We keep getting asked by state game departments for a decoy they can use against roadside poaching: a life-size white-tailed buck whose head turns and whose tail wags by radio. A warden stakes it out at dusk and works it from a truck 200 m away. It has to pass for a live, mature buck in headlights and through a rifle scope, with a shoulder height between 0.85 and 1.1 m. The head should turn through at least 110° within 3 s, and the tail 40° to each side, side to side within 0.6 s. Plan on a three-hour watch with a movement every minute, in rain and gusts of 12 m/s.

The units are shared between districts and get hard use. They also get shot. After a broadside hit in the chest it must stay up, with at least one movement still working. People lean on it too: allow for 300 N down on the back, and for twists of 3.3 N m on the head and 2.3 N m on the tail without damage. One warden carries it, so aim for 10 kg. It has to come apart without tools and lie in a covered truck bed, 1.5 by 1.3 m and 0.5 m high. It runs at 6 V, because the districts own chargers for 6 V NiMH packs, with 5.5 × 2.1 mm plugs, centre plus. They must be able to charge it and switch it off without opening anything.

We expect to sell 100 a year, and I'd like to build one for under $1,200. We're a taxidermy and display workshop with saws, benders, printers, a small lathe and mill, and room for casting and moulding. Sheet cutting, machining, powder printing, plastics moulding, castings and electronics can go to the usual outside firms.

## Design

## What the roadside asks for

Wind, gunfire and handling set the loads; the motions themselves are light.

- **Wind:** the side of the buck is about 0.7 m². At 12 m/s, 0.5 × 1.2 × 12² × 0.7 × 1.2 = 73 N. Acting 0.8 m up, that is 58 N m at the turf, or about 15 N m per leg.
- **Handling:** 10 N on a beam's tip 0.36 m from the head's axis is already 3.6 N m. That is more than the 2 N m of a common standard-size servo.
- **Gunfire:** poachers aim at the chest, so anything that both movements need must stay out of it.

## Three choices that shape the buck

| Choice | Option | Result |
|---|---|---|
| Body | Solid foam | Barrel of about 0.09 m³ × 150 kg/m³ = 13.5 kg; over the limit alone |
| | Hard moulded shell | 1.8 m² × 4 mm of polyethylene is about 7 kg before bars, hide and drives, and seats for legs and drives must be added |
| | **Cored foam** | 12 mm wall with arches; bars and pockets are moulded in |
| Supply | One pack in the chest | One hit stops everything, and wires must reach both drives |
| | **A pack and receiver in each drive** | Head and tail work independently |
| Joint | Head screwed to the servo | Needs tools, and knocks go into the servo |
| | **Toothed faces held by magnets** | Pulls off by hand and slips when knocked |

## A light body that stands on four spikes

The body is poured as two halves with six arches, each 10 mm thick and 125 to 130 mm apart. Foam stays solid in the legs and frames the drive pockets, with a window in each side. Between two arches the back is about 22 mm thick. A 300 N push there bends a strip 100 mm wide to 300 × 130 / 4 / (100 × 22² / 6) = 1.2 MPa, about half of what I expect this foam to take.

A 12 × 1 mm steel tube runs through each leg and 120 mm into the turf. Its section modulus is 88 mm³, so 15 N m gives about 170 MPa against a yield of 355 MPa. All four spikes are parallel, so they enter the turf together.

Real deer skin gives the coat its look at close range. Reflective glass eyes answer headlights. The rack has ten points, and its antlers are hollow because their weight sits far from the head's axis. Each pulls out of a square socket, where a magnet holds it.

## One drive cartridge, built twice

Each cartridge is 90 mm across and 114 mm deep. It holds a 180° servo, five AA cells, a receiver and a fuse board. Using the same unit at neck and rump saves drawings, setups and spares, which serves the cost aim.

The servo turns a drive gear at 1:1. Its face has eleven V grooves, with one of twelve places left out, so head and tail seat at one angle only. Three magnets pull the mating gear home with an estimated 50 N.

The flanks stand 49° to the face. With friction of 0.2 they climb at tan(49° + 11.3°) = 1.75 times the axial force, at a radius of 26 mm:

- **Tail:** 50 × 1.75 × 0.026 = 2.3 N m.
- **Head:** its estimated 2.1 kg adds 20 N, so 70 × 1.75 × 0.026 = 3.2 N m.

Both lie above the servo's 1.7 N m in use, so normal motion doesn't slip.

## Torque needed and torque available

| | Head | Tail |
|---|---|---|
| Gravity | 2.1 × 9.81 × 0.1 × sin 10° = 0.36 N m | 0.36 × 9.81 × 0.15 × sin 45° = 0.37 N m |
| Starting | 2.1 × 0.2² × 1.05 rad/s / 0.2 s = 0.44 N m | 0.36 × 0.16² × 3.84 rad/s / 0.05 s = 0.71 N m |
| Total | 0.8 N m | 1.1 N m |
| Servo, rated / peak | 0.65 / 1.7 N m | 0.65 / 1.7 N m |

The head's weight and a gust on it tilt the joint by about 6.5 N m. Two flanged bearings, 25 × 37 × 7 mm with their centres 20 mm apart, take this as 325 N each. The servo hangs in rubber grommets and sees little but torque.

## Materials and processes at 100 a year

| Pieces | Material | Process and what it asks |
|---|---|---|
| Body and head forms, tail core | Foam | Poured; cores must draw |
| Leg bars; tail wire | S355 tube; S235 | Bent, zinc-plated; the tubes' points are spun shut before bending |
| Hides, ear skins | Leather (deer, hair on) | Stretched wet and glued; hides sewn along belly, legs, nape and inner side of the tail |
| Antlers | PA6 | Rotationally moulded, 2 mm wall; blunt tips |
| Nose, eyelids, ear liners, antler block and plugs, driven gears | PA12 | Powder printed; no tools |
| Antler sockets; pegs | S235; S355 | Sawn square stock, zinc-plated |
| Head and tail plates | Plywood | Laser-cut, varnished |
| Housings, lids, switch panel | ABS | Filament printed; the lid's bearing seats are bored in one pass |
| Drive gears | Acetal | Turned, then milled |
| Shafts | Stainless 303 | Turned |
| Keeper rings | Stainless 430 | Laser-cut; must be magnetic |
| Gaskets | Foam | Laser-cut |
| Fuse boards | FR4 | Etched |

Servos, horns, bearings, packs, receivers, eyes, magnets, switch and connectors are bought.

## Wires, water and the belly switch

No wire crosses a joint. One three-core lead runs from each housing to a panel in the belly, with a two-pole switch and two charging sockets. The panel begins 290 mm behind the elbow, and the tail's lead stays about 250 mm behind it even if its slack slips forward. A panel 100 mm farther forward would shorten the head's lead, but it would lie at the chest's low rear edge, where one shot can cut both leads. Switched off, each pack is joined to its own socket. The fuse boards' connectors have two, three and four pins, so leads can't be swapped. The aerial stands inside the plastic housing, away from the steel bars.

Each lid closes on a gasket. Drain holes in the housings and a 6 mm weep hole in the belly let out what still gets in.

## Building and servicing it

1. Tape the bars' open upper ends, pour each half round its bars, glue the halves and fit the hide.
2. Glue in the belly panel and draw its leads up to the pockets.
3. Fit out the housings, thread the leads through and glue the housings in.
4. Build each lid with bearings, gear and centred servo, plug in the leads and fit three screws.
5. Plug on head and tail, then the antlers.

For service, head or tail pulls off and the lid lifts out with servo and gear.

## Check against the brief

| Target | Verdict |
|---|---|
| Life-size, shoulder 0.85 to 1.1 m | Met: about 0.97 m |
| Passes for a live buck | To be tested in headlights and through a scope |
| Head 110° within 3 s | Met in still air: 125° at 60°/s takes 2.1 s |
| Tail 40° each side, across within 0.6 s | Met in still air: 45° each side; 90° at 220°/s takes 0.41 s, plus 0.05 s for starting and stopping = 0.46 s |
| Radio at 200 m | To be tested |
| Three-hour watch | Holding the head takes about 0.36 / 2 × 2.5 + 0.03 = 0.48 A: 2 A h / 0.48 A = 4.2 h, less what the movements and gusts take; to be tested |
| Rain; 12 m/s gusts | Bars are strong enough; sealing, grip in turf and turning head and tail in a gust to be tested. The gust's torque about their axes isn't in the 0.8 and 1.1 N m above; it has to be worked out first, and a stronger servo chosen if either total passes 1.7 N m |
| Chest hit | To be tested, standing included: the head's lead crosses the chest, while the belly panel and the tail's lead lie behind it, so the tail should survive most hits |
| 300 N on the back | To be tested |
| Twists of 3.3 and 2.3 N m | The joints slip at about these values; slip torque and servo gears to be tested. Before the head slips, the gears carry up to 3.2 N m, 1.6 times the servo's 2 N m, so its maker must confirm their strength |
| 10 kg | Estimated at 10.0 kg. Solid 10 mm leg bars would make it 11.2 kg; the tube saves 3.6 m × (0.617 − 0.271) kg/m = 1.2 kg. 11.2 − 1.2 = 10.0 kg leaves nothing in hand, so a finished buck has to be weighed; the tube's closed points, and how it takes a bullet, have to be tested |
| Truck bed, no tools | Met: the body is 1.25 × 1.14 m and about 0.33 m thick; head, tail and antlers pull off. The head, about 0.45 × 0.4 × 0.35 m, fits between the fore and hind legs, 0.6 m apart; antlers and tail fit ahead of the forelegs |
| 6 V, districts' chargers, outside switch | Met: 5 NiMH cells × 1.2 V = 6 V; each pack has a 5.5 × 2.1 mm socket, centre plus, beside the switch under the belly |
| 100 a year, under $1,200 | Not costed: parts, outside work and shop hours are still to be priced; the repeated cartridge, bought servos and tool-free printed pieces serve it |

Three weak spots stay open. Both leads meet at the belly panel, so a shot there stops both movements, even though it sits behind the chest. You have yet to say whether one movement must survive that too; if so, each drive needs its own panel. The magnets hold only about 2.4 times the head's weight, so the head travels separately; a label on the neck should say so. The drive gear has a little end room, so the servo's grommets take some of the pull when head or tail is drawn off; a shim at the retaining ring, not in the model yet, has to take up that room.

design.py (build123d, millimetres) builds the pieces and their assembly, and ends with product, the parts list, where each made piece names the folder of its shop programs. Its other words: bodies: what moves as one, the first standing still; joins: how the copies of a body hold; joints: a tree, each at 0 in the pose drawn; holds_by: the pair that keeps a setting, or hand, or load; stops: copies that meet at the end of a range; cables: drawn only; order: each copy with the way it comes from, and how far; show: about six seconds of the product at work; stands: false if it is held, hung or bolted down; mounted: what a wall, door or bench holds; yearly: how many are made in a year; spec: the ratings, loads, sizes and flows of such a product; drives: what moves each axis. Part 1 of 2:

FILE: design.py
"""Robotic decoy deer: a life-size white-tailed buck whose head turns and whose tail wags by radio."""

import math
from collections import defaultdict
from functools import cache
from itertools import cycle
from tempfile import TemporaryDirectory

from build123d import *


# ---------------------------------------------------------------- axes
# The sculpture's heights count from the turf; the spikes go in so far below it.
SPIKE = 120
LEAN = 10  # the head's axis leans forward by this, and the tail's rises rearward by the same
NECK_AT = (379, 0, 994)
RUMP_AT = (-688, 0, 838)
SKULL_AT = (429, 0, 1200)  # midway between the ears
SKULL_TURN = -68  # the head is sculpted upright and looking to its right
HEAD_RANGE = (-35, 90)
TAIL_RANGE = (-45, 45)
HEAD_MID = sum(HEAD_RANGE) / 2  # where the head looks with its servo centred

TURF = Pos(0, 0, SPIKE)
NECK = Location(NECK_AT, (0, LEAN, 0))  # z along the axis, out of the body's cut face
RUMP = Location(RUMP_AT, (0, LEAN - 90, 0))  # likewise; x points up
POLL = NECK * Rot(0, 0, SKULL_TURN)  # the head's frame: x toward the nose
SKULL = POLL.inverse() * Location(SKULL_AT, (0, 0, SKULL_TURN))  # upright, in the head's frame

# ---------------------------------------------------------------- sculpted shapes, over the hair
HIDE = 0.8  # shaved and dried
SEAM = 0.08  # the sewn edges of a hide butt; the hair covers them
NECK_R = 119

# Trunk, from the tail to the neck: back x, z; belly x, z; half width; how far down it is widest; fullness above, below.
TRUNK = [
    (-695, 888, -711, 795, 47, 0.50, 2.0, 2.0),
    (-679, 890, -697, 787, 52, 0.50, 2.0, 2.0),
    (-661, 904, -685, 764, 73, 0.52, 2.0, 2.0),
    (-632, 934, -658, 738, 104, 0.54, 2.0, 2.1),
    (-592, 968, -616, 714, 129, 0.56, 2.1, 2.2),
    (-542, 995, -562, 694, 145, 0.56, 2.1, 2.2),
    (-487, 1010, -506, 672, 152, 0.55, 2.2, 2.2),
    (-430, 1014, -452, 640, 151, 0.52, 2.2, 2.0),
    (-376, 1010, -398, 600, 144, 0.50, 2.2, 1.8),
    (-326, 1003, -348, 580, 135, 0.51, 2.2, 1.8),
    (-280, 996, -300, 563, 140, 0.55, 2.2, 2.0),
    (-222, 986, -238, 548, 151, 0.57, 2.2, 2.1),
    (-160, 977, -170, 539, 158, 0.57, 2.2, 2.2),
    (-100, 970, -104, 530, 155, 0.57, 2.1, 2.2),
    (-48, 964, -48, 537, 148, 0.57, 2.0, 2.2),
    (-4, 960, -2, 545, 143, 0.57, 2.0, 2.2),
    (40, 959, 48, 549, 144, 0.57, 1.9, 2.3),
    (84, 965, 104, 552, 146, 0.57, 1.9, 2.3),
    (124, 974, 164, 556, 146, 0.57, 1.9, 2.3),
    (160, 983, 226, 564, 144, 0.57, 1.9, 2.3),
    (190, 989, 282, 590, 139, 0.57, 2.0, 2.2),
    (213, 993, 330, 642, 131, 0.55, 2.0, 2.0),
    (230, 998, 354, 714, 124, 0.52, 2.0, 1.9),
    (243, 1002, 404, 792, 121, 0.50, 2.0, 1.8),
    (252, 1006, 450, 868, 121, 0.50, 2.0, 1.9),
    (258, 1010, 480, 928, 121, 0.50, 2.0, 2.0),
    (262, 1015, 496, 973, NECK_R, 0.50, 2.0, 2.0),
    (268, 1030, 502, 1005, 114, 0.50, 2.0, 2.0),
]
# Legs, from the top down: rear x, z; front x, z; distance from the middle; half thickness. They end without hooves.
HIND_RIGHT = [
    (-600, 630, -410, 606, 92, 44), (-621, 580, -462, 555, 86, 35), (-656, 531, -520, 513, 76, 26),
    (-694, 492, -558, 472, 68, 23), (-694, 455, -583, 437, 66, 27), (-678, 397, -608, 395, 68, 22),
    (-667, 348, -620, 348, 72, 17), (-664, 264, -623, 264, 79, 15), (-665, 178, -624, 178, 85, 16),
    (-667, 137, -617, 137, 88, 19), (-660, 96, -608, 101, 90, 18), (-646, 52, -606, 57, 92, 16),
    (-634, 31, -610, 34, 92, 11),
]
HIND_LEFT = [
    (-628, 618, -434, 594, 92, 44), (-662, 558, -496, 542, 86, 35), (-706, 503, -558, 498, 76, 26),
    (-744, 464, -601, 456, 68, 23), (-743, 425, -630, 418, 66, 27), (-738, 371, -666, 369, 68, 22),
    (-738, 321, -690, 321, 72, 17), (-744, 240, -702, 240, 79, 15), (-748, 168, -706, 168, 85, 16),
    (-750, 130, -700, 130, 88, 19), (-743, 90, -691, 95, 90, 18), (-730, 50, -690, 55, 92, 16),
    (-719, 29, -695, 32, 92, 11),
]
FORE_RIGHT = [
    (60, 528, 173, 528, 96, 33), (84, 474, 173, 474, 93, 28), (104, 407, 182, 407, 89, 22),
    (117, 355, 187, 355, 86, 24), (132, 309, 190, 309, 84, 22), (142, 259, 189, 259, 82, 17),
    (145, 183, 188, 183, 80, 15), (148, 128, 191, 128, 78, 18), (155, 86, 197, 86, 77, 18),
    (166, 57, 201, 57, 76, 15), (177, 38, 201, 39, 76, 11),
]
FORE_LEFT = [
    (39, 524, 158, 524, 94, 33), (50, 464, 147, 464, 89, 28), (59, 392, 129, 392, 82, 22),
    (60, 338, 121, 338, 77, 24), (62, 292, 113, 292, 74, 22), (63, 242, 105, 242, 71, 17),
    (63, 168, 101, 168, 68, 15), (61, 112, 103, 112, 66, 18), (62, 74, 106, 74, 65, 18),
    (67, 46, 104, 46, 64, 15), (75, 28, 99, 28, 64, 11),
]
# Each leg: side, rows, and the trunk's rows between which it grows out.
LEGS = {"hind right": (-1, HIND_RIGHT, (3, 9)), "hind left": (1, HIND_LEFT, (3, 9)),
        "fore right": (-1, FORE_RIGHT, (15, 20)), "fore left": (1, FORE_LEFT, (15, 20))}
# Muscles and hollows, alike on both sides: middle, half sizes, slant, height.
BODY_RELIEF = {
    "haunch": ((-480, 145, 770), (120, 90, 130), 0, 9),
    "stifle": ((-372, 125, 700), (52, 70, 85), 28, 24),
    "thigh furrow": ((-570, 120, 730), (26, 60, 110), -12, -6),
    "flank": ((-305, 135, 820), (44, 70, 100), 15, -9),
    "flank fold": ((-322, 90, 655), (32, 70, 60), 25, -20),
    "hip": ((-410, 85, 965), (70, 50, 50), 0, 5),
    "shoulder blade": ((140, 130, 820), (75, 70, 125), -20, 14),
    "upper arm": ((70, 140, 680), (72, 60, 80), 0, 20),
    "elbow": ((40, 115, 600), (40, 45, 45), 0, 10),
    "point of shoulder": ((240, 115, 690), (45, 60, 65), 0, 14),
    "behind the elbow": ((-14, 135, 680), (34, 70, 110), 20, -9),
    "armpit": ((20, 105, 570), (30, 50, 35), 0, -7),
    "breast furrow": ((300, 62, 665), (40, 26, 75), 25, -12),
    "neck furrow": ((275, 110, 810), (30, 70, 110), -20, -9),
    "jugular groove": ((385, 65, 835), (24, 40, 100), 30, -7),
}
LEG_RELIEF = {
    "right hock hollow": ((-642, -70, 503), (17, 60, 45), 40, -9),
    "left hock hollow": ((-690, 70, 476), (17, 60, 45), 42, -9),
}

# The neck above its joint, in the head's frame; columns as for the trunk.
UPPER_NECK = [(-124, -24, 122, -18, 123, 0.5, 2, 2), (-NECK_R, 2, NECK_R, 2, NECK_R, 0.5, 2, 2), (-113, 30, 116, 17, 114, 0.5, 2, 2)]
# Head, from the nape to the muzzle, in the skull's frame: columns as for the trunk.
HEAD = [
    (-80, -30, 85, -134, 73, 0.50, 2.0, 2.0),
    (-66, 0, 87, -128, 69, 0.48, 2.1, 2.0),
    (-48, 27, 90, -124, 67, 0.44, 2.2, 2.0),
    (-23, 49, 93, -121, 67, 0.40, 2.4, 1.9),
    (5, 61, 97, -119, 67, 0.35, 2.5, 1.9),
    (31, 63, 102, -117, 66, 0.32, 2.6, 1.9),
    (53, 57, 107, -116, 63, 0.30, 2.5, 1.8),
    (72, 47, 113, -115, 58, 0.30, 2.5, 1.8),
    (88, 36, 120, -114, 52, 0.32, 2.5, 1.9),
    (104, 24, 128, -113, 47, 0.37, 2.4, 2.0),
    (120, 11, 137, -112, 43, 0.44, 2.3, 2.1),
    (136, -1, 147, -111, 41, 0.50, 2.3, 2.2),
    (152, -12, 157, -110, 38, 0.55, 2.3, 2.3),
    (168, -23, 168, -110, 36, 0.56, 2.3, 2.3),
    (184, -33, 179, -112, 34, 0.56, 2.3, 2.3),
    (198, -42, 190, -114, 32, 0.52, 2.3, 2.3),
    (210, -49, 200, -113, 30, 0.46, 2.4, 2.2),
    (220, -54, 209, -105, 28, 0.42, 2.6, 2.0),
    (229, -60, 221, -93, 22, 0.42, 2.6, 2.0),
]
FACE_RELIEF = {
    "brow": ((66, 50, 28), (24, 18, 10), 15, 5),
    "orbit": ((54, 63, 8), (22, 20, 20), 15, 7),
    "tear duct": ((106, 42, -8), (16, 14, 8), 35, -3),
    "cheek": ((48, 62, -62), (42, 25, 40), 0, 6),
    "behind the jaw": ((-10, 72, -72), (16, 35, 40), -20, -4),
    "under the jaw": ((70, 42, -128), (45, 35, 12), 0, -5),
    "side of muzzle": ((138, 36, -36), (32, 16, 18), 30, -3),
    "upper lip": ((186, 33, -78), (28, 14, 12), 8, 3),
    "mouth": ((176, 22, -95), (46, 34, 4), 7, -6),
    "ear butt": ((-10, 68, -24), (30, 22, 26), 0, 7),
    "nape": ((-40, 68, -56), (42, 44, 42), 0, 16),
    "pedicle": ((36, 64, 38), (20, 18, 18), 0, 10),
}

# Ear, from its butt: along it; front and back from the plane of its rim; half width.
EAR_BUTT_D, EAR_BUTT_Z = 46, 26
EAR = [
    (-28, 3, 49, 23), (-14, 3, 49, 23), (0, 3, 49, 23), (16, 3, 49, 23), (32, 2, 49, 24), (50, -12, 48, 30), (76, -30, 45, 37),
    (106, -38, 41, 42), (136, -36, 35, 42), (163, -28, 27, 35), (184, -19, 18, 23), (199, -9, 9, 9),
]
EAR_AT, EAR_WAY, EAR_BACK = (-6, 54, -23), (-0.33, 0.79, 0.50), (-0.9, -0.35, 0)  # the left one, in the skull's frame
EYE_AT, EYE_WAY, EYE_SLANT = (69, 68, 9), (0.42, 0.90, 0.10), 0.2

# Tail, from the top down, in its joint's frame: height; front and rear faces from the cut; half width.
TAIL = [
    (57, 7, 25, 20), (48, 3, 34, 35), (32, 2, 40, 47), (12, 2, 41, 53), (-12, 2, 38, 55), (-34, 2, 33, 53), (-56, 2, 30, 49),
    (-78, -2, 28, 45), (-94, -12, 18, 41), (-114, -27, 11, 40), (-146, -37, 10, 41), (-185, -39, 10, 41),
    (-225, -37, 16, 37), (-262, -31, 21, 30), (-294, -20, 23, 21), (-320, -6, 21, 13), (-338, 4, 19, 7),
]

# Antlers in the skull's frame: x, y, z, radius. A tine names the beam's row that it grows from.
BEAM_RIGHT = [
    (22, -77, 66, 21), (15, -92, 79, 20), (5, -110, 93, 19), (-7, -130, 106, 17), (-22, -153, 125, 16), (-32, -177, 147, 16),
    (-28, -205, 175, 17), (-6, -223, 188, 17), (20, -233, 194, 16), (48, -240, 196, 17), (76, -245, 197, 16), (104, -249, 199, 16),
    (134, -250, 201, 17), (166, -246, 202, 16), (202, -238, 203, 15), (244, -222, 207, 18), (290, -192, 203, 11), (318, -169, 212, 7), (334, -152, 222, 5),
]
TINES_RIGHT = {
    1: [(8, -85, 122, 9), (6, -82, 150, 8), (3, -78, 184, 8), (0, -76, 208, 5)],
    6: [(-41, -228, 225, 13), (-50, -238, 268, 13), (-56, -238, 313, 11), (-60, -228, 359, 8), (-61, -211, 398, 5)],
    9: [(47, -250, 238, 13), (56, -248, 273, 13), (72, -234, 312, 12), (89, -213, 354, 9), (107, -186, 387, 5)],
    12: [(136, -262, 240, 12), (143, -264, 271, 11), (157, -257, 309, 10), (175, -241, 337, 7), (195, -217, 355, 5)],
}
BEAM_LEFT = [
    (22, 75, 68, 22), (15, 88, 85, 21), (4, 107, 97, 19), (-8, 130, 105, 17), (-18, 156, 115, 16), (-25, 184, 126, 16),
    (-20, 209, 138, 18), (0, 228, 141, 17), (26, 240, 143, 16), (54, 249, 146, 18), (84, 255, 144, 16), (116, 257, 143, 15),
    (149, 254, 141, 16), (180, 245, 139, 13), (210, 231, 138, 12), (244, 216, 137, 11), (278, 198, 138, 9), (308, 180, 144, 7), (331, 165, 153, 5),
]
TINES_LEFT = {
    1: [(8, 83, 130, 15), (4, 82, 160, 13), (0, 79, 196, 10), (-6, 73, 236, 5)],
    6: [(-33, 211, 186, 13), (-46, 224, 238, 13), (-55, 230, 296, 13), (-61, 221, 344, 9), (-62, 212, 382, 5)],
    9: [(54, 246, 190, 13), (62, 246, 234, 13), (75, 233, 282, 12), (90, 211, 320, 8), (107, 189, 347, 5)],
    12: [(147, 257, 178, 11), (154, 261, 201, 10), (171, 255, 228, 9), (185, 240, 244, 7), (198, 221, 255, 5)],
}
ANTLER_SEAT = (32, 53, 37)  # the left one; the right is its mirror image
ANTLER_WAY = (-0.25, 0.60, 0.76)
PEDICLE_D = 34
BURR = [(13, 21), (17, 25), (22, 25), (28, 22)]  # above the seat, radius
PEARL_D, PEARL_H, PEARL_REACH = 8, 1, 110  # knobs on the burr and the foot of the beam, up to so far from the seat
PEARL_FACING = 0.66  # those along the mould's parting are left off
PEARL_SCATTER = [(0.3, 0.2), (0.6, 0.7), (0.4, 0.5), (0.7, 0.3), (0.3, 0.8), (0.5, 0.25), (0.6, 0.55)]  # where they lie on one face after another
FLUTE, FLUTE_R = 0.14, 16  # depth as a share of the radius, from this radius up

# ---------------------------------------------------------------- forms and their fittings
FORM_WALL, DECK, POCKET_WALL, POCKET_WINDOW = 12, 16, 8, (86, 84)
RIB_W, RIB_FOOT_Z = 22, 555  # foam left round each bar inside the barrel, from this height up
# Arches, open at the belly: x, z, half width and height of the opening. The first and last carry the legs' bars
ARCH_T, ARCHES = 10, [(170, 740, 112, 205), (45, 725, 118, 190), (-85, 735, 120, 190), (-215, 752, 120, 190), (-345, 780, 108, 186), (-470, 803, 112, 168)]
SPINE = [(-580, 968), (-520, 980), (-430, 991), (-326, 980), (-160, 954), (40, 936), (124, 951), (215, 985)]  # the back is solid down to here: x, z
TENON_D, TENON_L, TENON_BOSS_D, TENONS = (14, 12), 10, 28, [(-410, 995), (-20, 944), (-330, 590), (170, 572)]  # register the halves: x, z
WEEP_D, WEEP_L, WEEP_SEAT = 6, 24, Plane((-104, 0, 548), z_dir=(0, 0, -1))  # lets the pockets' rain out of the belly's seam
GLUE = 0.25

BAR_D, BAR_WALL, BAR_BEND_R, BAR_POINT, SPIKE_RAKE, BAR_HOLE_D, FOOT_HOLE_Z, FOOT_HOLE_L = 12, 1, 60, 5, 10, 13, 50, 50
BARS = {
    "hind right": [(-641, -91, 140), (-650, -66, 440), (-452, -119, 706)],
    "hind left": [(-726, 91, 135), (-702, 66, 410), (-462, 120, 705)],
    "fore right": [(172, -77, 135), (158, -85, 340), (125, -104, 600), (190, -124, 740)],
    "fore left": [(80, 65, 70), (88, 76, 320), (105, 104, 600), (190, 124, 740)],
}

CUT_Z, PLATE_Z = 5, 13.5  # the running gap between the cut faces, and where the plates of head and tail lie
FRINGE_Z = 3  # the head's hide hangs down to here, over the running gap
NOSE_CUT, NOSE_PEG_D, NOSE_PEG_L, NOSE_PEG_Z = 222, 12, 14, -74  # the cut in the head's frame
MOUTH_AT, MOUTH_SLANT, MOUTH_L = (140, 0, -90), 7, 100  # the corner of the lips, in the skull's frame
NOSTRIL_AT, NOSTRIL_D, NOSTRIL_L, NOSTRIL_TURN = (227, 19, -71), 12, 20, (0, -20, 125)
EYE_SOCKET_D, EYE_DEPTH, EYE_COVER, EYE_OPEN_D, EYE_RISE = 25.4, 12, 5, 21, 5
LID_BACK, LID_FRONT, LID_HALF, LID_T = 18, 28, 14, 2.4
EAR_SOCKET_D, LINER_T = 46.5, 1.5
DRILL_POINT, HOLE_REACH = 118, 40

PLATE_T, HEAD_PLATE_D, HEAD_PLATE_FLAT, SEAT_LEAN = 6, 176, 82, 18  # the flat clocks the plate in the foam
CORE_D, CORE_TOP_D, CORE_TOP_AT = 152, 76, (-6, -13, -62)
BLOCK_X, BLOCK_Z, BLOCK_HALF, BLOCK_FLARE, BLOCK_POCKET = (9, 53), 5, 42, 58, (34, 46, 48)
PEG, PEG_R, PEG_L, PEG_IN = 10, 1, 50, 24
SOCKET, SOCKET_WALL, SOCKET_R = 12.7, 1.2, 1.5  # half-inch square tube
MAGNET_D, MAGNET_T = 10, 5
SOCKET_L = PEG_L - PEG_IN + MAGNET_T
ANTLER_WALL, PLUG_BORE, PLUG_PLAY, PLUG_FLANGE = 2, 30.5, 0.15, 1.5
ANTLER_LAY = 45  # turned so about its peg, an antler draws out of its mould sideways

WIRE_D, WIRE_HOLE_D, WIRE_BEND_R, WIRE_X, TAIL_PLATE_R = 3, 3.2, 4, -38, (31, 11)
WIRE = [(WIRE_X, 0, PLATE_Z), (WIRE_X, 0, 25), (-66, 0, 20), (-122, 0, -11), (-296, 0, -1)]

# ---------------------------------------------------------------- drive cartridge, the same at neck and rump; z = 0 at the cut face
HOUSING_D, HOUSING_L, HOUSING_WALL, HOUSING_FLOOR, PRINT_PLAY, CHAMFER = 90, 114, 2, 2.5, 0.3, 0.5
KEY_X, KEY_L = 39, 10  # a flat at the housing's foot clocks it in its pocket
DRAIN_D, DRAINS = 4, (-40.5, 33)  # they also vent the cells; the first lies lowest in the rump, the second in the neck
LEAD_X, LEAD_HOLE_D, LEAD_BORE, LEAD_RIM, LEAD_WAY_D = -30, 12, 5, (16, 1.5), 26  # the switch lead's grommet, and its way through the foam
# Each switch lead has the slack to be drawn out of its pocket's mouth, where its housing is threaded on. The tail's is folded behind the chest.
LEAD_WAYS = [[(280, 740), (200, 615), (60, 585), (-100, 590), (-190, 600), (-252, 627)],
             [(-480, 768), (-405, 752), (-380, 729), (-405, 706), (-430, 684), (-405, 662), (-340, 640), (-275, 633)]]  # x, z through the barrel
POCKET_D, BORE_R = HOUSING_D + 2 * GLUE, HOUSING_D / 2 - HOUSING_WALL
FLOOR_Z = HOUSING_FLOOR - HOUSING_L
LID_PLATE, INDEX, INDEX_X = 8, (6, 1.2, 0.5), 34  # the lid lies inside the housing's mouth, clear of the glue
LID_SCREW_L, LID_SCREW_R, LID_SCREW_ANGLES = 16, 36, (35, 150, 270)  # uneven, so that the lid fits one way only
INSERT_D, INSERT_L, COLLAR_D, BOSS_L = 4, 6, 7, 12
GASKET_T, GASKET_GAP, GASKET_W, GASKET_PLAY = 2, 1.4, 3, 0.2  # the lid stops on the inserts' collars, with the foam squeezed by 30%
LEDGE_Z, LEDGE_R, LOBE_R = -LID_PLATE - GASKET_GAP, BORE_R - GASKET_PLAY - GASKET_W, COLLAR_D / 2 + GASKET_PLAY + GASKET_W

# Flanged sealed ball bearings F6805-2RS: 25 x 37 x 7, flange 40 x 1.5.
BEARING, BEARING_FLANGE, BEARING_RINGS = (25, 37, 7), (40, 1.5), (28.8, 33.2)
BEARING_BOSS_D, BEARING_BOSS_L, SEAT_PRESS, STEM_PRESS = 45, 24, 0.02, 0.02
SEAT_D, STEM_D = BEARING[1] - SEAT_PRESS, BEARING[0] + STEM_PRESS
CLIP_D, CLIP_T, CLIP_MOUTH, CLIP_GROOVE_D, CLIP_GROOVE_W = 30, 1.1, 21.6, 22.8, 1.2  # crescent ring for a shaft of 25
CLIP_ROOM = 0.3  # between the lower bearing and the groove, for the scatter of the printed boss's length
CLIP_Z = -BEARING_BOSS_L - BEARING_FLANGE[1] - CLIP_ROOM - CLIP_GROOVE_W

# Standard-size servo: 40 x 20 x 38, four grommets on 48 x 10, 25-tooth spline of 5.9 with an M3 thread.
SERVO_L, SERVO_W, SERVO_H, SERVO_OFFSET, SERVO_TOP = 40, 20, 38, 10, -44
TAB_L, TAB_T, TAB_Z, TAB_HOLES, TAB_HOLE_D, TAB_RIB = 54, 2.5, SERVO_TOP - 8.5, (48, 10), 4.5, (1.5, 2.5)
SPLINE_D, SPLINE_ROOT_D, SPLINE_TEETH, SPLINE_L, SPLINE_TOP = 5.9, 5.4, 25, 4, SERVO_TOP + 6
GROMMET_RIM, EYELET_D, EYELET_BORE, EYELET_RIM, GROMMET_SQUEEZE = (7, 1.2), 3.4, 2.8, (6, 0.3), 0.2
POST_Z = TAB_Z + GROMMET_RIM[1] + EYELET_RIM[1]
EYELET_L = TAB_T + 2 * GROMMET_RIM[1] + EYELET_RIM[1]
POST_T, POST_STEP_Z, SERVO_PILOT_D, PILOT_L = 7, -32, 2.1, 8.5

# Aluminium disc horn for that spline: 20 across, four holes on a circle of 14.
HORN_D, HORN_T, HORN_HUB_D, HORN_H, HORN_WEB, HORN_CIRCLE, HORN_HOLE_D = 20, 2.2, 9, 5, 1.5, 14, 2.5
HORN_TOP = SPLINE_TOP + HORN_WEB

# The two gears are face gears on one axis. Three magnets (50 N) and the head's weight press their V teeth home without play.
# A knock lifts them out of mesh, at 3.3 N m on the head and 2.3 N m on the tail, before it can strip the servo.
# One tooth of the twelve is left out on both, so they mesh in one position only
GEAR_D, GEAR_Z, SHOULDER_D, TEETH, TOOTH_ANGLE, TOOTH_R, GROOVE_R, GROOVE_DEPTH, TOOTH_H, TOOTH_CLEAR = 58, (2.5, 9), 28, 12, 82, 23, 22.5, 3.2, 2.7, 0.5
TOOTH_PLACES, MAGNET_PLACES = [360 / TEETH * k for k in range(1, TEETH)], (0, 120, 240)
MAGNET_R, MAGNET_PRESS, MAGNET_GAP, KEEPER_D, KEEPER_BORE, KEEPER_T = 12.5, 0.1, 0.15, 36, 14, 2
HORN_SEAT_D, HORN_SEAT_L, HORN_PILOT_D, HEAD_ROOM_D, SOCKET_Z = 20.1, 1.5, 1.7, 6.5, -25
STEM_END, KEEPER_Z = HORN_TOP - HORN_SEAT_L, GEAR_Z[1] + MAGNET_GAP
HUB_D, HUB_FLAT, PIN_BOSS_D, PIN_BOSS_L, PIN_D, PIN_WALL = 40, 17, 20, 8, 3, 0.6  # the flat keys the driven gear into its plate
SHAFT_TOP = PLATE_Z + PLATE_T + PIN_BOSS_L
PIN_Z = SHAFT_TOP - PIN_BOSS_L / 2
SHAFT_D, SHAFT_PLAY, SHAFT_END, SHAFT_NOSE = 10, 0.1, SOCKET_Z + 1, (1, 3)  # it carries the tilt and no torque

# Pack of five AA cells, 14.5 x 50.5, three and two, in a shrunk sleeve.
CELL_D, PACK_SLEEVE, PACK_H, PACK_Y = 14.5, 0.15, 52, 18.7
CRADLE_H, CRADLE_T, PROP_D, PROP_Y, PAD_GAP = 12, 2, (10, 14), 29, 3.5  # the gap squeezes a foam pad of 5 by 30%
PACK_TOP = FLOOR_Z + PACK_H
RECEIVER, RECEIVER_R, RECEIVER_Y = (24, 14, 38), 1.5, -22
RECEIVER_AT = (0, RECEIVER_Y, FLOOR_Z + RECEIVER[2])  # the middle of its top
AERIAL_D, AERIAL_L = 1.2, 31  # a quarter wave at 2.4 GHz
SERVO_PLUG, SERVO_PLUG_IN, SERVO_PLUG_X, PLUG_GRIP = (2.54, 7.9, 14), 6, (-4, 4), 0.02  # three pins at 2.54
SERVO_LEAD = [(-21, 3, -79), (-27, 14, -86), (-26, 12, -98), (-25, -2, -76), (-26, -16, -92), (-22, -27, -84), (-19, -25, -62), (-11, -22, -53)]  # its slack

BOARD, BOARD_T, BOARD_CORNER, BOARD_RISE = (51, 18), 1.6, 2, 7.5
BOARD_HOLES, BOARD_HOLE_D, BOARD_BOSS_D, BOARD_PILOT_D = [(-21, 0), (21, 0)], 3.2, 7, 2.3
BOARD_PLACE = Pos(5.5, -2, FLOOR_Z + BOARD_RISE)
XH_SOCKET, XH_PLUG, XH_FLOOR, XH_PITCH = (7.4, 5.8, 7), (5.8, 4.1, 7.7), 2, 2.5  # JST XH with two pins; each further pin adds one pitch
# Sockets for the pack, the receiver's power and the switch lead: pins, place. No two have the same count, so no leads can be swapped
XH_SOCKETS = {"pack": (2, (-1.25, -4)), "power": (4, (10, -4)), "lead": (3, (-11.25, -4))}

# ---------------------------------------------------------------- switch panel, sunk into the belly with its mouth down
PANEL = Location((-280, 0, 565), (0, 14.5, 0))  # behind the chest, where poachers aim
PANEL_D, PANEL_H, PANEL_WALL, PANEL_ROOF, PANEL_LIP, HOLE_PLAY = 56, 24, 2, 2.5, 3, 0.3
# Miniature toggle switch: case 13 x 12.7 x 10, bush M6 x 0.75, six lugs on 4.7 x 4.8. Charging socket 5.5 x 2.1 with an M8 x 1 bush.
SWITCH, SWITCH_BUSH, LUG, LUG_PITCH, LEVER, LEVER_Z, SWITCH_THROW = (13, 12.7, 10), (6, 8), (2, 0.8, 4), (4.7, 4.8), (2.2, 13, 3.6), 5, 24
JACK_D, JACK_L, JACK_FLANGE, JACK_BORE, JACK_PIN_D, JACK_LUG_X, JACK_Y = 8, 8, (10, 2), (5.6, 9), 2.1, 2.85, 17
JACK_CENTRE, JACK_SLEEVE = -1, 1  # the sides, along x, of the lugs of its centre pin (plus) and its sleeve (minus)


# ---------------------------------------------------------------- lofting with forks
def mix(points, weights=None):
    """The weighted mean of some points."""
    weights = weights or [1] * len(points)
    total = sum(weights)
    return tuple(sum(w * v for w, v in zip(weights, column)) / total for column in zip(*points))


def oval(a, b, half, count, widest=0.5, full=(2, 2), across=(0, 1, 0), flute=0):
    """A section from a to b, half to each side. full: 2 an ellipse, 3 fuller; flute: every other point lies deeper by this share."""
    a, b, across = Vector(a), Vector(b), Vector(across)
    middle, ring = a + (b - a) * widest, []
    for k in range(count):
        turn = 2 * math.pi * (k + 0.5) / count
        c, s = math.cos(turn), math.sin(turn)
        end, n = (a, full[0]) if c > 0 else (b, full[1])
        r = (abs(c) ** n + abs(s) ** n) ** (-1 / n) * (1 - flute * (k % 2))
        ring.append(tuple(middle + (end - middle) * (r * abs(c)) + across * (half * r * s)))
    return ring


def rounds(rows, count, flute=0):
    """Round sections square to the line through rows (x, y, z, radius); the flutes fade where they grow thin."""
    line, rings, side = [Vector(r[:3]) for r in rows], [], Vector(1, 0, 0)
    for k, row in enumerate(rows):
        way = (line[min(k + 1, len(rows) - 1)] - line[max(k - 1, 0)]).normalized()
        side = (side - way * side.dot(way)).normalized()
        rings.append(oval(line[k] + side * row[3], line[k] - side * row[3], row[3], count, across=way.cross(side), flute=flute * min(1, row[3] / FLUTE_R) ** 2))
    return rings


def facing(ring):
    """Square to a ring, by the right hand."""
    return sum((Vector(p).cross(Vector(q)) for p, q in zip(ring, ring[1:] + ring[:1])), Vector())


class Loft:
    """A smooth closed body through rings of points, from which limbs may branch with a blend."""

    def __init__(self, rings):
        self.points, self.cells, self.ends, self.seams = [], [], set(), set()
        self.grid = [self.add(ring) for ring in rings]
        self.span(self.grid)
        self.shut(self.grid[0][::-1], self.grid[1])
        self.shut(self.grid[-1], self.grid[-2])

    def add(self, ring):
        self.points += ring
        return list(range(len(self.points) - len(ring), len(self.points)))

    def span(self, rings):
        self.cells += [(a[k - 1], a[k], b[k], b[k - 1]) for a, b in zip(rings, rings[1:]) for k in range(len(a))]

    def shut(self, ring, behind):
        """Closes an end with a low dome."""
        first = (len(ring) - 1) // 8
        ring, wide = ring[first:] + ring[:first], 2 * first + 1
        long = len(ring) // 2 - wide
        near, far = ring[:long + 1], ring[long + wide:2 * long + wide + 1][::-1]
        rows = [near, *([ring[-i], *self.add([(0, 0, 0)] * (long - 1)), ring[long + i]] for i in range(1, wide)), far]
        area = facing([self.points[k] for k in ring])
        onward = Vector(mix([self.points[k] for k in ring])) - Vector(mix([self.points[k] for k in behind]))
        rise = area.normalized() * math.copysign(0.16 * math.sqrt(area.length), area.dot(onward))
        for i in range(1, wide):
            for j in range(1, long):
                u, v = i / wide, j / long
                rim = [self.points[k] for k in (near[j], far[j], rows[i][0], rows[i][-1], near[0], near[-1], far[0], far[-1])]
                flat = mix(rim, (1 - u, u, 1 - v, v, -(1 - u) * (1 - v), -(1 - u) * v, -u * (1 - v), -u * v))
                self.points[rows[i][j]] = tuple(Vector(flat) + rise * math.sqrt(16 * u * (1 - u) * v * (1 - v)))
        self.cells += [(a[k], a[k + 1], b[k + 1], b[k]) for a, b in zip(rows, rows[1:]) for k in range(long)]
        self.ends.update(*rows)

    def branch(self, rows, columns, rings, blend):
        """Opens the wall between two rows and two columns, and grows a limb from there through its rings; returns them, from the rim on."""
        (i0, i1), (j0, j1) = rows, columns
        at = lambda i, j: self.grid[i][j % len(self.grid[i])]
        window = {at(i, j) for i in range(i0, i1 + 1) for j in range(j0, j1 + 1)}
        self.cells = [cell for cell in self.cells if not window.issuperset(cell)]
        rim = ([at(i0, j) for j in range(j0, j1)] + [at(i, j1) for i in range(i0, i1)]
               + [at(i1, j) for j in range(j1, j0, -1)] + [at(i, j0) for i in range(i1, i0, -1)])
        edge = [self.points[k] for k in rim]
        if facing(edge).dot(facing(rings[0])) < 0:
            rings = [ring[::-1] for ring in rings]
        turn = min(range(len(rim)), key=lambda t: sum(math.dist(p, q) ** 2 for p, q in zip(edge, rings[0][t:] + rings[0][:t])))
        rings = [ring[turn:] + ring[:turn] for ring in rings]
        neck = [self.add([mix(pair, (blend - k, k + 1)) for pair in zip(edge, rings[0])]) for k in range(blend)]
        limb = [self.add(ring) for ring in rings]
        self.span([rim, *neck, *limb])
        self.shut(limb[-1], limb[-2])
        self.fair(rim + sum(neck, []))
        return [rim, *neck, *limb]

    def slit(self, line):
        """The skin is laid open along these points, and sewn there."""
        self.seams.update(frozenset(pair) for pair in zip(line, line[1:]))

    def fair(self, free, times=40):
        """Evens out the curvature at these points."""
        near = defaultdict(list)
        for cell in self.cells:
            for k in range(4):
                near[cell[k - 1]].append(cell[k])
        zone = {n for k in free for n in (k, *near[k])}
        for _ in range(times):
            bow = {k: [u - v for u, v in zip(mix([self.points[n] for n in near[k]]), self.points[k])] for k in zone}
            for k in free:
                self.points[k] = tuple(p + 0.3 * (u - v) for p, u, v in zip(self.points[k], bow[k], mix([bow[n] for n in near[k]])))

    def normals(self):
        out, room = defaultdict(Vector), 0
        for cell in self.cells:
            a, b, c, d = (Vector(self.points[k]) for k in cell)
            across = (c - a).cross(d - b)
            room += across.dot(a)
            for k in cell:
                out[k] += across.normalized()
        return {k: n.normalized() * math.copysign(1, room) for k, n in out.items()}

    def swell(self, relief, both_sides=True):
        """Raises muscles and sinks hollows: each fades out over its half sizes."""
        for k, normal in self.normals().items():
            x, y, z = self.points[k]
            rise = 0
            for middle, sizes, slant, height in relief.values():
                dx, dy, dz = x - middle[0], (abs(y) if both_sides else y) - middle[1], z - middle[2]
                c, s = math.cos(math.radians(slant)), math.sin(math.radians(slant))
                rise += height * math.exp(-sum((d / size) ** 2 for d, size in zip((c * dx - s * dz, dy, s * dx + c * dz), sizes)))
            self.points[k] = tuple(Vector(x, y, z) + normal * rise)

    def patches(self, under=0, seams=(), at_ends=0):
        """The 4 x 4 poles of each cell's face, on the surface or that far under it, and deeper at its ends; they stand back from the seams."""
        aim = {k: tuple(Vector(self.points[k]) - n * (under + at_ends * (k in self.ends))) for k, n in self.normals().items()}
        meets = defaultdict(list)
        for cell in self.cells:
            for k in range(4):
                meets[cell[k]].append(cell[k:] + cell[:k])
        poles = aim
        for _ in range(3):
            inner = {c[:2]: mix([poles[n] for n in c], (len(cells), 2, 1, 2)) for cells in meets.values() for c in cells}
            corner = {k: mix([inner[c[:2]] for c in cells]) for k, cells in meets.items()}
            poles = {k: aim[k] if k in self.ends else mix((poles[k], aim[k], corner[k]), (1, 1, -1)) for k in aim}
        back = lambda pole, toward: tuple(Vector(pole) + (Vector(toward) - Vector(pole)).normalized() * SEAM / 2)

        def quarter(c):
            """At the cell's first point: the corner's pole, those of its two sides, and the inner one."""
            k, fan = c[0], [c]
            for one in fan:
                fan += [o for o in meets[k] if o not in fan and any({k, n} not in seams for n in {one[1], one[3]} & {o[1], o[3]})]
            tip = corner[k] if len(fan) == len(meets[k]) else back(corner[k], mix([inner[o[:2]] for o in fan]))
            beside = {o[3]: o[:2] for o in meets[k]}
            sides = [mix((inner[k, n], inner[beside[n]])) for n in (c[1], c[3])]
            return tip, *[back(pole, inner[c[:2]]) if {k, n} in seams else pole for pole, n in zip(sides, (c[1], c[3]))], inner[c[:2]]

        quarters = [[quarter(cell[k:] + cell[:k]) for k in range(4)] for cell in self.cells]
        return [[[a[0], a[1], b[2], b[0]], [a[2], a[3], b[3], b[1]], [d[1], d[3], c[3], c[2]], [d[0], d[2], c[1], c[0]]] for a, b, c, d in quarters]

    @cache
    def solid(self, under=0, at_ends=0):
        return Solid(Shell([Face.make_bezier_surface(poles) for poles in self.patches(under, at_ends=at_ends)]))

    def skin(self, under=0, thickness=HIDE):
        """A shell that far under the surface, open along its seams."""
        outer, inner = self.patches(under, self.seams), self.patches(under + thickness, self.seams)
        sides = lambda poles: ([row[0] for row in poles], poles[0], [row[3] for row in poles], poles[3])
        rims = [[sides(out)[k], sides(inside)[k]] for cell, out, inside in zip(self.cells, outer, inner) for k in range(4) if {cell[k - 1], cell[k]} in self.seams]
        return Solid(Shell([Face.make_bezier_surface(poles) for poles in outer + inner + rims]))


def trunk_rings(rows, count):
    return [oval((r[0], 0, r[1]), (r[2], 0, r[3]), r[4], count, r[5], r[6:8]) for r in rows]


@cache
def body_loft(legs=True):
    """Its skin opens along the belly from the rump to the brisket, and from there down the back of each leg."""
    count, flank, heel, crotch, brisket = 24, 6, 9, 11, 20
    body = Loft(trunk_rings(TRUNK, count))
    barrel = body.cells.copy()
    body.slit([ring[crotch] for ring in body.grid[:brisket]])
    for side, rows, (first, last) in LEGS.values():
        columns = (flank, crotch) if side > 0 else (count - 1 - crotch, count - 1 - flank)
        around = 2 * (last - first + crotch - flank)
        rings = [oval((r[0], side * r[4], r[1]), (r[2], side * r[4], r[3]), r[5], around, 0.55, (2, 2.2)) for r in rows]
        leg = body.branch((first, last), columns, rings, blend=2)
        across = body.grid[first][crotch:heel - 1:-1] if side > 0 else body.grid[first][crotch:count - heel]
        body.slit(across + [ring[leg[0].index(across[-1])] for ring in leg[1:]])
    if not legs:
        body.cells = barrel
    body.swell(BODY_RELIEF)
    body.swell(LEG_RELIEF, both_sides=False)
    return body


@cache
def head_loft():
    """In the skull's frame; the neck bends from its round foot on the joint up to the skull. Its skin opens up the nape."""
    count, steps = 36, 5
    foot = [[tuple((SKULL.inverse() * Pos(p)).position) for p in ring] for ring in trunk_rings(UPPER_NECK, count)]
    skull = trunk_rings(HEAD, count)
    neck = [[mix(pair, (steps - k, k)) for pair in zip(foot[-1], skull[0])] for k in range(1, steps)]
    head = Loft(foot + neck + skull)
    head.fair(sum(head.grid[len(foot):len(foot) + steps], []), times=6)
    head.swell(FACE_RELIEF)
    head.slit([ring[0] for ring in head.grid[:len(foot) + steps + 3]])
    return head


@cache
def tail_loft():
    """Its skin opens down the side that faces the body."""
    tail = Loft([oval((x, 0, front), (x, 0, rear), half, 16, 0.4, (3, 2.2)) for x, front, rear, half in TAIL])
    tail.slit([ring[0] for ring in tail.grid])
    return tail


@cache
def ear_loft():
    """Its skin opens at the butt, which is trimmed off."""
    ear = Loft([oval((x, 0, back), (x, 0, front), half, 16) for x, front, back, half in EAR])
    ear.slit([ring[0] for ring in ear.grid[:2]])
    return ear


def antler_seat(side):
    """In the skull's frame: z runs up the pedicle."""
    way = sided(ANTLER_WAY, side).normalized()
    return Plane(sided(ANTLER_SEAT, side), z_dir=way, x_dir=Vector(1, 0, 0) - way * way.X)


@cache
def antler_loft(side):
    count = 12
    beam, tines = (BEAM_LEFT, TINES_LEFT) if side > 0 else (BEAM_RIGHT, TINES_RIGHT)
    seat = antler_seat(side)
    burr = [(*(seat.origin + seat.z_dir * z), r) for z, r in BURR]
    antler = Loft(rounds(burr + beam, count, flute=FLUTE))
    for row, tine in tines.items():
        row += len(burr)
        ring = [antler.points[k] for k in antler.grid[row]]
        j = min(range(count), key=lambda j: math.dist(mix((ring[j - 1], ring[j], ring[(j + 1) % count])), tine[0][:3]))
        antler.branch((row - 1, row + 1), (j - 2, j + 2), rounds(tine, count, flute=FLUTE), blend=1)
    return antler


def sided(point, side):
    return Vector(point[0], side * point[1], point[2])


def ear_seat(side):
    """In the skull's frame: z runs up the ear from the bottom of its socket, x toward its back."""
    way, back = sided(EAR_WAY, side).normalized(), sided(EAR_BACK, side)
    return Plane(sided(EAR_AT, side), z_dir=way, x_dir=back - way * back.dot(way))


def eye_seat(side):
    """In the skull's frame: z looks out of the eye, x toward the tear duct."""
    way, duct = sided(EYE_WAY, side).normalized(), Vector(1, 0, -EYE_SLANT)
    return Plane(sided(EYE_AT, side), z_dir=way, x_dir=duct - way * duct.dot(way))


# ---------------------------------------------------------------- shared features
UP = (Align.CENTER, Align.CENTER, Align.MIN)
DOWN = (Align.CENTER, Align.CENTER, Align.MAX)
FLIP = Rot(180, 0, 0)
FAR = 2000


def as_splines(part):
    """The same solid with B-spline faces, which keep a large sculpted piece light to work with."""
    with TemporaryDirectory() as folder:
        export_step(part, f"{folder}/part.step")
        return import_step(f"{folder}/part.step").solid()


def point_depth(d):
    return d / 2 / math.tan(math.radians(DRILL_POINT / 2))


def bore(place, d, reach=HOLE_REACH):
    """A drilled hole that runs out along the plane's z; its full diameter ends at the origin."""
    with BuildPart() as hole:
        with BuildSketch(Plane.XZ):
            Polygon((0, -point_depth(d)), (d / 2, 0), (d / 2, reach), (0, reach), align=None)
        revolve(axis=Axis.Z)
    return place.location * hole.part


def rod(points, d, radius, point=0):
    """Bent rod through the points; its lower end is chamfered by point."""
    with BuildPart() as bent:
        with BuildLine() as path:
            FilletPolyline(*points, radius=radius)
        with BuildSketch(Plane(points[0], z_dir=Vector(points[1]) - Vector(points[0]))):
            Circle(d / 2)
        sweep(path=path.line)
        if point:
            chamfer(bent.faces().filter_by(GeomType.PLANE).sort_by(Axis.Z)[0].edges(), point)
    return bent.part


def keyed_circle(d, flat, play=0):
    """A circle with one flat toward x, grown all round by play."""
    with BuildSketch() as outline:
        Circle(d / 2 + play)
        split(bisect_by=Plane.YZ.offset(flat + play), keep=Keep.BOTTOM)
    return outline.sketch


def key_flat(grow=0):
    """What the flat and its ramp take from the housing's foot; grow moves them toward the axis."""
    x, top, rise = KEY_X - grow, KEY_L - HOUSING_L + grow / 2, HOUSING_D / 2 - KEY_X + 2 * HOUSING_WALL
    with BuildPart() as flat:
        with BuildSketch(Plane.XZ):
            Polygon((x, -HOUSING_L), (x + rise, -HOUSING_L), (x + rise, top + rise), (x, top), align=None)
        extrude(amount=HOUSING_D / 2, both=True)
    return flat.part


def spline_outline(play=0):
    with BuildSketch() as outline:
        Polygon(*[Vector((SPLINE_ROOT_D if k % 2 else SPLINE_D) / 2 + play, 0).rotate(Axis.Z, 180 * k / SPLINE_TEETH) for k in range(2 * SPLINE_TEETH)], align=None)
    return outline.sketch


# ---------------------------------------------------------------- body
def on_spike(leg, z):
    x, y, fetlock = BARS[leg][0]
    return (x + (fetlock - z) * math.tan(math.radians(SPIKE_RAKE)), y, z)


def bar_path(leg):
    return [on_spike(leg, -SPIKE), *BARS[leg]]


def bar_room(leg):
    """What a bar takes up in the foam, its bore included."""
    return rod(bar_path(leg), BAR_D, BAR_BEND_R, BAR_POINT)


def make_bar(leg):
    """A tube, spun shut to a blunt point; its upper end stays open, so that the zinc bath drains, and is taped for the pour."""
    with BuildPart() as bar:
        add(bar_room(leg))
        add(rod([on_spike(leg, 2 * BAR_WALL - SPIKE), *BARS[leg]], BAR_D - 2 * BAR_WALL, BAR_BEND_R, BAR_POINT - BAR_WALL), mode=Mode.SUBTRACT)
    return bar.part


def bars(side):
    return [bar_room(leg) for leg in LEGS if LEGS[leg][0] == side]


def foot_seat(leg):
    """Inside the end of a leg; z runs down the spike."""
    return Plane(on_spike(leg, FOOT_HOLE_Z), z_dir=Vector(on_spike(leg, 0)) - Vector(BARS[leg][0]))


def between_cuts():
    """The body's room: all that lies between the cuts at neck and rump."""
    with BuildPart() as room:
        Box(2 * FAR, FAR / 2, 2 * FAR)
        for cut in (NECK, RUMP):
            split(bisect_by=Plane(cut), keep=Keep.BOTTOM)
    return room.part


def half_of(solid, side):
    """What lies on that side, between the cuts at neck and rump."""
    with BuildPart() as half:
        add(between_cuts())
        split(bisect_by=Plane((0, 0, 0), z_dir=(0, side, 0)))
        add(solid, mode=Mode.INTERSECT)
    return half.part


def tenons(play=0):
    """Cones that stand on the left half and reach into the right."""
    with BuildPart() as cones:
        with Locations(Plane.XZ), Locations(TENONS):
            Cone(*(d / 2 + play for d in TENON_D), TENON_L + 2 * play, align=UP)
    return cones.part


@cache
def form_outside(side):
    return half_of(body_loft().solid(HIDE), side)


def form_pocket():
    """Half of a housing's pocket, toward y, with its key, and the ways for the drains and the switch lead in its floor."""
    with BuildPart() as pocket:
        Cylinder(POCKET_D / 2, HOUSING_L, align=DOWN)
        add(key_flat(-GLUE), mode=Mode.SUBTRACT)
        for x, d in ((LEAD_X - 1, LEAD_WAY_D), (DRAINS[1], 2 * DRAIN_D)):
            with Locations((x, 0, -HOUSING_L)):
                Cylinder(d / 2, 2 * POCKET_WALL, align=DOWN)
        split(bisect_by=Plane.ZX)
    return pocket.part


@cache
def form_hollows(side):
    """The cored barrel with its weep hole and the panel's seat, and the two half pockets, each with a window in its back."""
    solid_to = POCKET_D / 2 + POCKET_WALL
    barrel = half_of(body_loft(legs=False).solid(HIDE + FORM_WALL), side)
    with BuildPart() as windows:
        with Locations([cut * Pos(0, 0, -DECK - 4) for cut in (NECK, RUMP)]):
            Box(POCKET_WINDOW[0], FAR, POCKET_WINDOW[1], align=DOWN)
        add(barrel, mode=Mode.INTERSECT)
    with BuildPart() as belly:
        with Locations(WEEP_SEAT):
            Cylinder(WEEP_D / 2, WEEP_L, align=UP)
        with Locations(PANEL):
            add(panel_outside(GLUE))
            Cylinder(PANEL_D / 2 + PANEL_LIP + GLUE, PANEL_H, align=DOWN)
        add(form_outside(side), mode=Mode.INTERSECT)
    with BuildPart() as hollows:
        add(between_cuts())
        for cut in (NECK, RUMP):
            split(bisect_by=Plane(cut).offset(-DECK), keep=Keep.BOTTOM)
            with Locations(cut):
                Box(2 * solid_to, FAR, HOUSING_L + POCKET_WALL, align=DOWN, mode=Mode.SUBTRACT)
        for leg in (leg for leg in LEGS if LEGS[leg][0] == side):
            knee, top = BARS[leg][-2:]
            foot = mix((knee, top), (top[2] - RIB_FOOT_Z, RIB_FOOT_Z - knee[2]))
            with BuildSketch(Plane.XZ.offset(side * RIB_W / 2 - foot[1])):
                SlotCenterPoint(mix((foot, top))[::2], top[::2], RIB_W)
            extrude(amount=-side * FAR, mode=Mode.SUBTRACT)
        for x, z, half_width, half_height in ARCHES:
            with BuildSketch(Plane.YZ.offset(x)), Locations((0, z)):
                Rectangle(FAR, FAR)
                Ellipse(half_width, half_height, mode=Mode.SUBTRACT)
                Rectangle(2 * half_width, FAR, align=(Align.CENTER, Align.MAX), mode=Mode.SUBTRACT)
            extrude(amount=ARCH_T / 2, both=True, mode=Mode.SUBTRACT)
        with BuildSketch(Plane.XZ):  # the spine widens the glued seam along the back
            Polygon(*SPINE, (SPINE[-1][0], FAR), (SPINE[0][0], FAR), align=None)
            with Locations(TENONS):
                Circle(TENON_BOSS_D / 2)
        extrude(amount=FAR, both=True, mode=Mode.SUBTRACT)
        add(barrel, mode=Mode.INTERSECT)
        add([cut * (form_pocket() if side > 0 else form_pocket().mirror(Plane.XZ)) for cut in (NECK, RUMP)])
        add([windows.part, belly.part, *[tenons(GLUE)] * (side < 0)])
    return hollows.part


def make_body_form(side):
    with BuildPart() as form:
        add([form_outside(side), *[tenons()] * (side > 0)])
        add([form_hollows(side), *bars(side)], mode=Mode.SUBTRACT)
    return as_splines(form.part)

def belly_holes():
    return [*((foot_seat(leg), BAR_HOLE_D, FOOT_HOLE_L) for leg in LEGS), (WEEP_SEAT, WEEP_D, WEEP_L),
            (Plane(PANEL * FLIP), PANEL_D + 2 * PANEL_LIP + 1, PANEL_H)]


def make_body_hide():
    """In the neck's frame. One skin, sewn along belly and legs, open at both cuts and pierced for the bars, the weep hole and the panel."""
    to_neck = NECK.inverse()
    with BuildPart() as hide:
        add(to_neck * between_cuts())
        add([to_neck * bore(*hole) for hole in belly_holes()], mode=Mode.SUBTRACT)
        add(to_neck * body_loft().skin(), mode=Mode.INTERSECT)
    return as_splines(hide.part)


# ---------------------------------------------------------------- head
NECK_CUT = Plane(SKULL.inverse() * Pos(0, 0, CUT_Z) * Rot(0, 0, -HEAD_MID - SKULL_TURN))  # in the skull's frame, like what follows; x toward the plate's flat
MUZZLE = Plane(SKULL.inverse() * Plane.YZ.offset(NOSE_CUT).location)
NOSE_SEAT = Plane(Vector(0, 0, NOSE_PEG_Z).project_to_plane(MUZZLE), z_dir=MUZZLE.z_dir).offset(-NOSE_PEG_L)


def form_holes():
    return [*((eye_seat(side).offset(-EYE_DEPTH), EYE_SOCKET_D) for side in (1, -1)), *((ear_seat(side), EAR_SOCKET_D) for side in (1, -1)), (NOSE_SEAT, NOSE_PEG_D + 0.5)]


def hide_holes():
    return [hole for side in (1, -1) for hole in ((eye_seat(side).offset(-EYE_DEPTH), EYE_OPEN_D), (ear_seat(side), EAR_SOCKET_D), (antler_seat(side).offset(-5), PEDICLE_D + 1))]


def block_room(play=0):
    """The saddle in the crown that takes the antler block."""
    rise = 100
    flare = BLOCK_HALF + rise * math.tan(math.radians(BLOCK_FLARE))
    with BuildPart() as room:
        with BuildSketch(Plane.YZ.offset(BLOCK_X[0] - play)):
            Polygon((-BLOCK_HALF, BLOCK_Z), (BLOCK_HALF, BLOCK_Z), (flare, BLOCK_Z + rise), (-flare, BLOCK_Z + rise), align=None)
        extrude(amount=BLOCK_X[1] - BLOCK_X[0] + 2 * play)
    return room.part


def neck_core():
    """The seat of the head plate and the hollow over it; its walls lean enough to draw straight down."""
    depth = PLATE_Z + PLATE_T - CUT_Z
    with BuildPart() as core:
        for rise, play in ((0, GLUE + depth * math.tan(math.radians(SEAT_LEAN))), (depth, GLUE)):
            with BuildSketch(NECK_CUT.offset(rise)):
                add(keyed_circle(HEAD_PLATE_D, HEAD_PLATE_FLAT, play))
        loft()
        with BuildSketch(NECK_CUT.offset(depth)):
            Circle(CORE_D / 2)
        with BuildSketch(Plane(CORE_TOP_AT, x_dir=NECK_CUT.x_dir, z_dir=NECK_CUT.z_dir)):
            Circle(CORE_TOP_D / 2)
        loft()
    return core.part


@cache
def head_outside():
    with BuildPart() as head:
        add(head_loft().solid(HIDE))
        split(bisect_by=NECK_CUT)
        split(bisect_by=MUZZLE, keep=Keep.BOTTOM)
    return head.part


def make_head_form():
    with BuildPart() as form:
        add(head_outside())
        add([neck_core(), block_room(GLUE), *[bore(*hole) for hole in form_holes()]], mode=Mode.SUBTRACT)
    return form.part


def make_head_hide():
    """In the head's frame. Sewn up the nape, open at the neck and the nose, parted at the lips, pierced for eyes, ears and antlers."""
    with BuildPart() as hide:
        Box(FAR, FAR, FAR)
        split(bisect_by=Plane.XY.offset(FRINGE_Z))
        split(bisect_by=Plane.YZ.offset(NOSE_CUT), keep=Keep.BOTTOM)
        add([SKULL * bore(*hole) for hole in hide_holes()], mode=Mode.SUBTRACT)
        with Locations(SKULL * Location(MOUTH_AT, (0, MOUTH_SLANT, 0))):
            Box(MOUTH_L, MOUTH_L, SEAM, align=(Align.MIN, Align.CENTER, Align.CENTER), mode=Mode.SUBTRACT)
        add(SKULL * head_loft().skin(), mode=Mode.INTERSECT)
    return hide.part


def make_nose():
    with BuildPart() as nostril:
        with BuildSketch():
            SlotOverall(NOSTRIL_L, NOSTRIL_D)
            split(bisect_by=Plane.XZ)
        revolve(axis=Axis.X)
    left = Pos(NOSTRIL_AT) * Rot(0, 0, NOSTRIL_TURN[2]) * Rot(0, NOSTRIL_TURN[1], 0) * nostril.part
    both = [left, left.mirror(Plane.XZ)]
    with BuildPart() as nose:
        add(head_loft().solid())
        split(bisect_by=MUZZLE)
        add(both, mode=Mode.SUBTRACT)
        with Locations(NOSE_SEAT):
            Cylinder(NOSE_PEG_D / 2, NOSE_PEG_L + 1, align=UP)
        chamfer(nose.faces().sort_by(Axis.X)[0].edges(), 1)
    return nose.part


def make_eye():
    """Glass, with a reflecting back that beds in the bottom of its socket."""
    r, iris = EYE_SOCKET_D / 2 - GLUE, EYE_OPEN_D / 2 - GLUE
    tip = -EYE_DEPTH - point_depth(EYE_SOCKET_D)
    with BuildPart() as eye:
        with BuildSketch(Plane.XZ):
            with BuildLine():
                Polyline((0, EYE_RISE), (0, tip), (r, tip + point_depth(2 * r)), (r, -EYE_COVER), (iris, -EYE_COVER), (iris, 0))
                TangentArc((0, EYE_RISE), (iris, 0), tangent=(1, 0))
            make_face()
        revolve(axis=Axis.Z)
    return eye.part


def make_eyelid(side):
    """The dark rim round an eye, drawn out to the tear duct; it lies on the hide."""
    with BuildPart() as almond:
        with BuildSketch(eye_seat(1).offset(-20)):
            with BuildLine():
                for way in (1, -1):
                    Spline((-LID_BACK, 0), (0, way * LID_HALF), (LID_FRONT - 9, way * 5), (LID_FRONT, way), tangents=((0.5, way), (1, -0.2 * way)))
                RadiusArc((LID_FRONT, 1), (LID_FRONT, -1), 1.2)
            make_face()
            Circle(EYE_OPEN_D / 2, mode=Mode.SUBTRACT)
        extrude(amount=40)
    with BuildPart() as lid:
        add(almond.part)
        add(head_loft().solid(-LID_T), mode=Mode.INTERSECT)
        add(head_loft().solid(), mode=Mode.SUBTRACT)
        if side < 0:
            mirror(about=Plane.XZ, mode=Mode.REPLACE)
    return lid.part


EAR_PLACE = Plane((-EAR_BUTT_Z, 0, 0), x_dir=(0, 0, 1), z_dir=(1, 0, 0)).location  # an ear, in its seat


def ear_shell(under, thickness):
    with BuildPart() as shell:
        add(ear_loft().skin(under, thickness))
        split(bisect_by=Plane.XY)
        split(bisect_by=Plane.YZ.offset(1))
    return shell.part


def make_ear_skin():
    return ear_shell(0, HIDE)


def make_ear_liner():
    r, tip = EAR_BUTT_D / 2 - HIDE - LINER_T / 2, -point_depth(EAR_SOCKET_D)
    with BuildPart() as liner:
        add(ear_shell(HIDE, LINER_T))
        with BuildSketch(Plane.XY.offset(EAR_BUTT_Z)):
            Polygon((tip, 0), (tip + 3, 0), (4, r - LINER_T), (4, r), (tip + point_depth(2 * r), r), align=None)
        revolve(axis=Axis((0, 0, EAR_BUTT_Z), (1, 0, 0)))
    return liner.part


def make_head_plate():
    with BuildPart() as plate:
        with BuildSketch():
            add(keyed_circle(HEAD_PLATE_D, HEAD_PLATE_FLAT))
            add(keyed_circle(HUB_D, HUB_FLAT, GLUE), mode=Mode.SUBTRACT)
        extrude(amount=PLATE_T)
    return plate.part


def square_hole(place, size, depth):
    """A blind square hole down from the plane, with a lead-in."""
    with BuildPart() as hole:
        Box(size, size, depth, align=DOWN)
        with BuildSketch(Plane.XY.offset(-1)):
            Rectangle(size, size)
        extrude(amount=1, taper=-30)
    return place.location * hole.part


def make_antler_block():
    """Stands where a skull plate would: its top is the crown of the head."""
    with BuildPart() as block:
        add(block_room())
        add(head_loft().solid(HIDE), mode=Mode.INTERSECT)
        with BuildSketch(Plane.XY.offset(BLOCK_Z)):
            with Locations((sum(BLOCK_X) / 2, 0)):
                RectangleRounded(*BLOCK_POCKET[:2], 6)
        extrude(amount=BLOCK_POCKET[2] - BLOCK_Z, mode=Mode.SUBTRACT)
        for side in (1, -1):
            with Locations(antler_seat(side)):
                Cylinder(PEDICLE_D / 2 + 0.5, 40, align=UP, mode=Mode.SUBTRACT)
            add(square_hole(antler_seat(side), SOCKET + 2 * GLUE, SOCKET_L), mode=Mode.SUBTRACT)
    return block.part


def make_antler_socket():
    with BuildPart() as socket:
        with BuildSketch():
            RectangleRounded(SOCKET, SOCKET, SOCKET_R)
            offset(amount=-SOCKET_WALL, mode=Mode.SUBTRACT)
        extrude(amount=-SOCKET_L)
    return socket.part


def make_antler_peg():
    with BuildPart() as peg:
        with BuildSketch(Plane.XY.offset(PEG_IN)):
            RectangleRounded(PEG, PEG, PEG_R)
        extrude(amount=-PEG_L)
    return peg.part


def make_antler_plug():
    """Shuts the antler's foot and holds its peg."""
    with BuildPart() as plug:
        Cylinder(PLUG_BORE / 2 - PLUG_PLAY, PEG_IN + ANTLER_WALL, align=UP)
        chamfer(plug.faces().sort_by(Axis.Z)[-1].edges(), 1)
        Cylinder(PEDICLE_D / 2, PLUG_FLANGE, align=UP)
        add(square_hole(Plane(FLIP), PEG + 2 * GLUE, PEG_IN), mode=Mode.SUBTRACT)
    return plug.part


def antler_place(side):
    """In the skull's frame: where an antler has its origin."""
    return antler_seat(side).location * Rot(0, 0, side * ANTLER_LAY)


def pearls(side):
    """Their middles, on the faces that look toward a half of the mould."""
    laid, found = antler_place(side).inverse(), []
    for poles, where in zip(antler_loft(side).patches(PEARL_D / 2 - PEARL_H), cycle(PEARL_SCATTER)):
        face = laid * Face.make_bezier_surface(poles)
        at, normal = face.position_at(*where), face.normal_at(*where)
        if BURR[1][0] < at.Z and at.length < PEARL_REACH and abs(normal.Y) > PEARL_FACING and all((at - other.origin).length > PEARL_D for other in found):
            found.append(Plane(at, x_dir=-normal, z_dir=normal.cross(Vector(0, 0, 1))))
    return found


def antler_body(side, under=0):
    """The outside, or what lies that far under it; the melt gathers half as thick again in the points."""
    with BuildPart() as body:
        with Locations((0, 0, PLUG_FLANGE + under)):
            Cylinder(PEDICLE_D / 2 - under, BURR[0][0], align=UP)
        with Locations(pearls(side)):
            Sphere(PEARL_D / 2 - under)
        add(antler_place(side).inverse() * antler_loft(side).solid(under, at_ends=under / 2))
    return body.part


PLUG_HOLE = (Plane((0, 0, BURR[1][0]), z_dir=(0, 0, -1)), PLUG_BORE, BURR[1][0])


def make_antler(side):
    with BuildPart() as antler:
        add(antler_body(side))
        add([antler_body(side, ANTLER_WALL), bore(*PLUG_HOLE)], mode=Mode.SUBTRACT)
    return antler.part
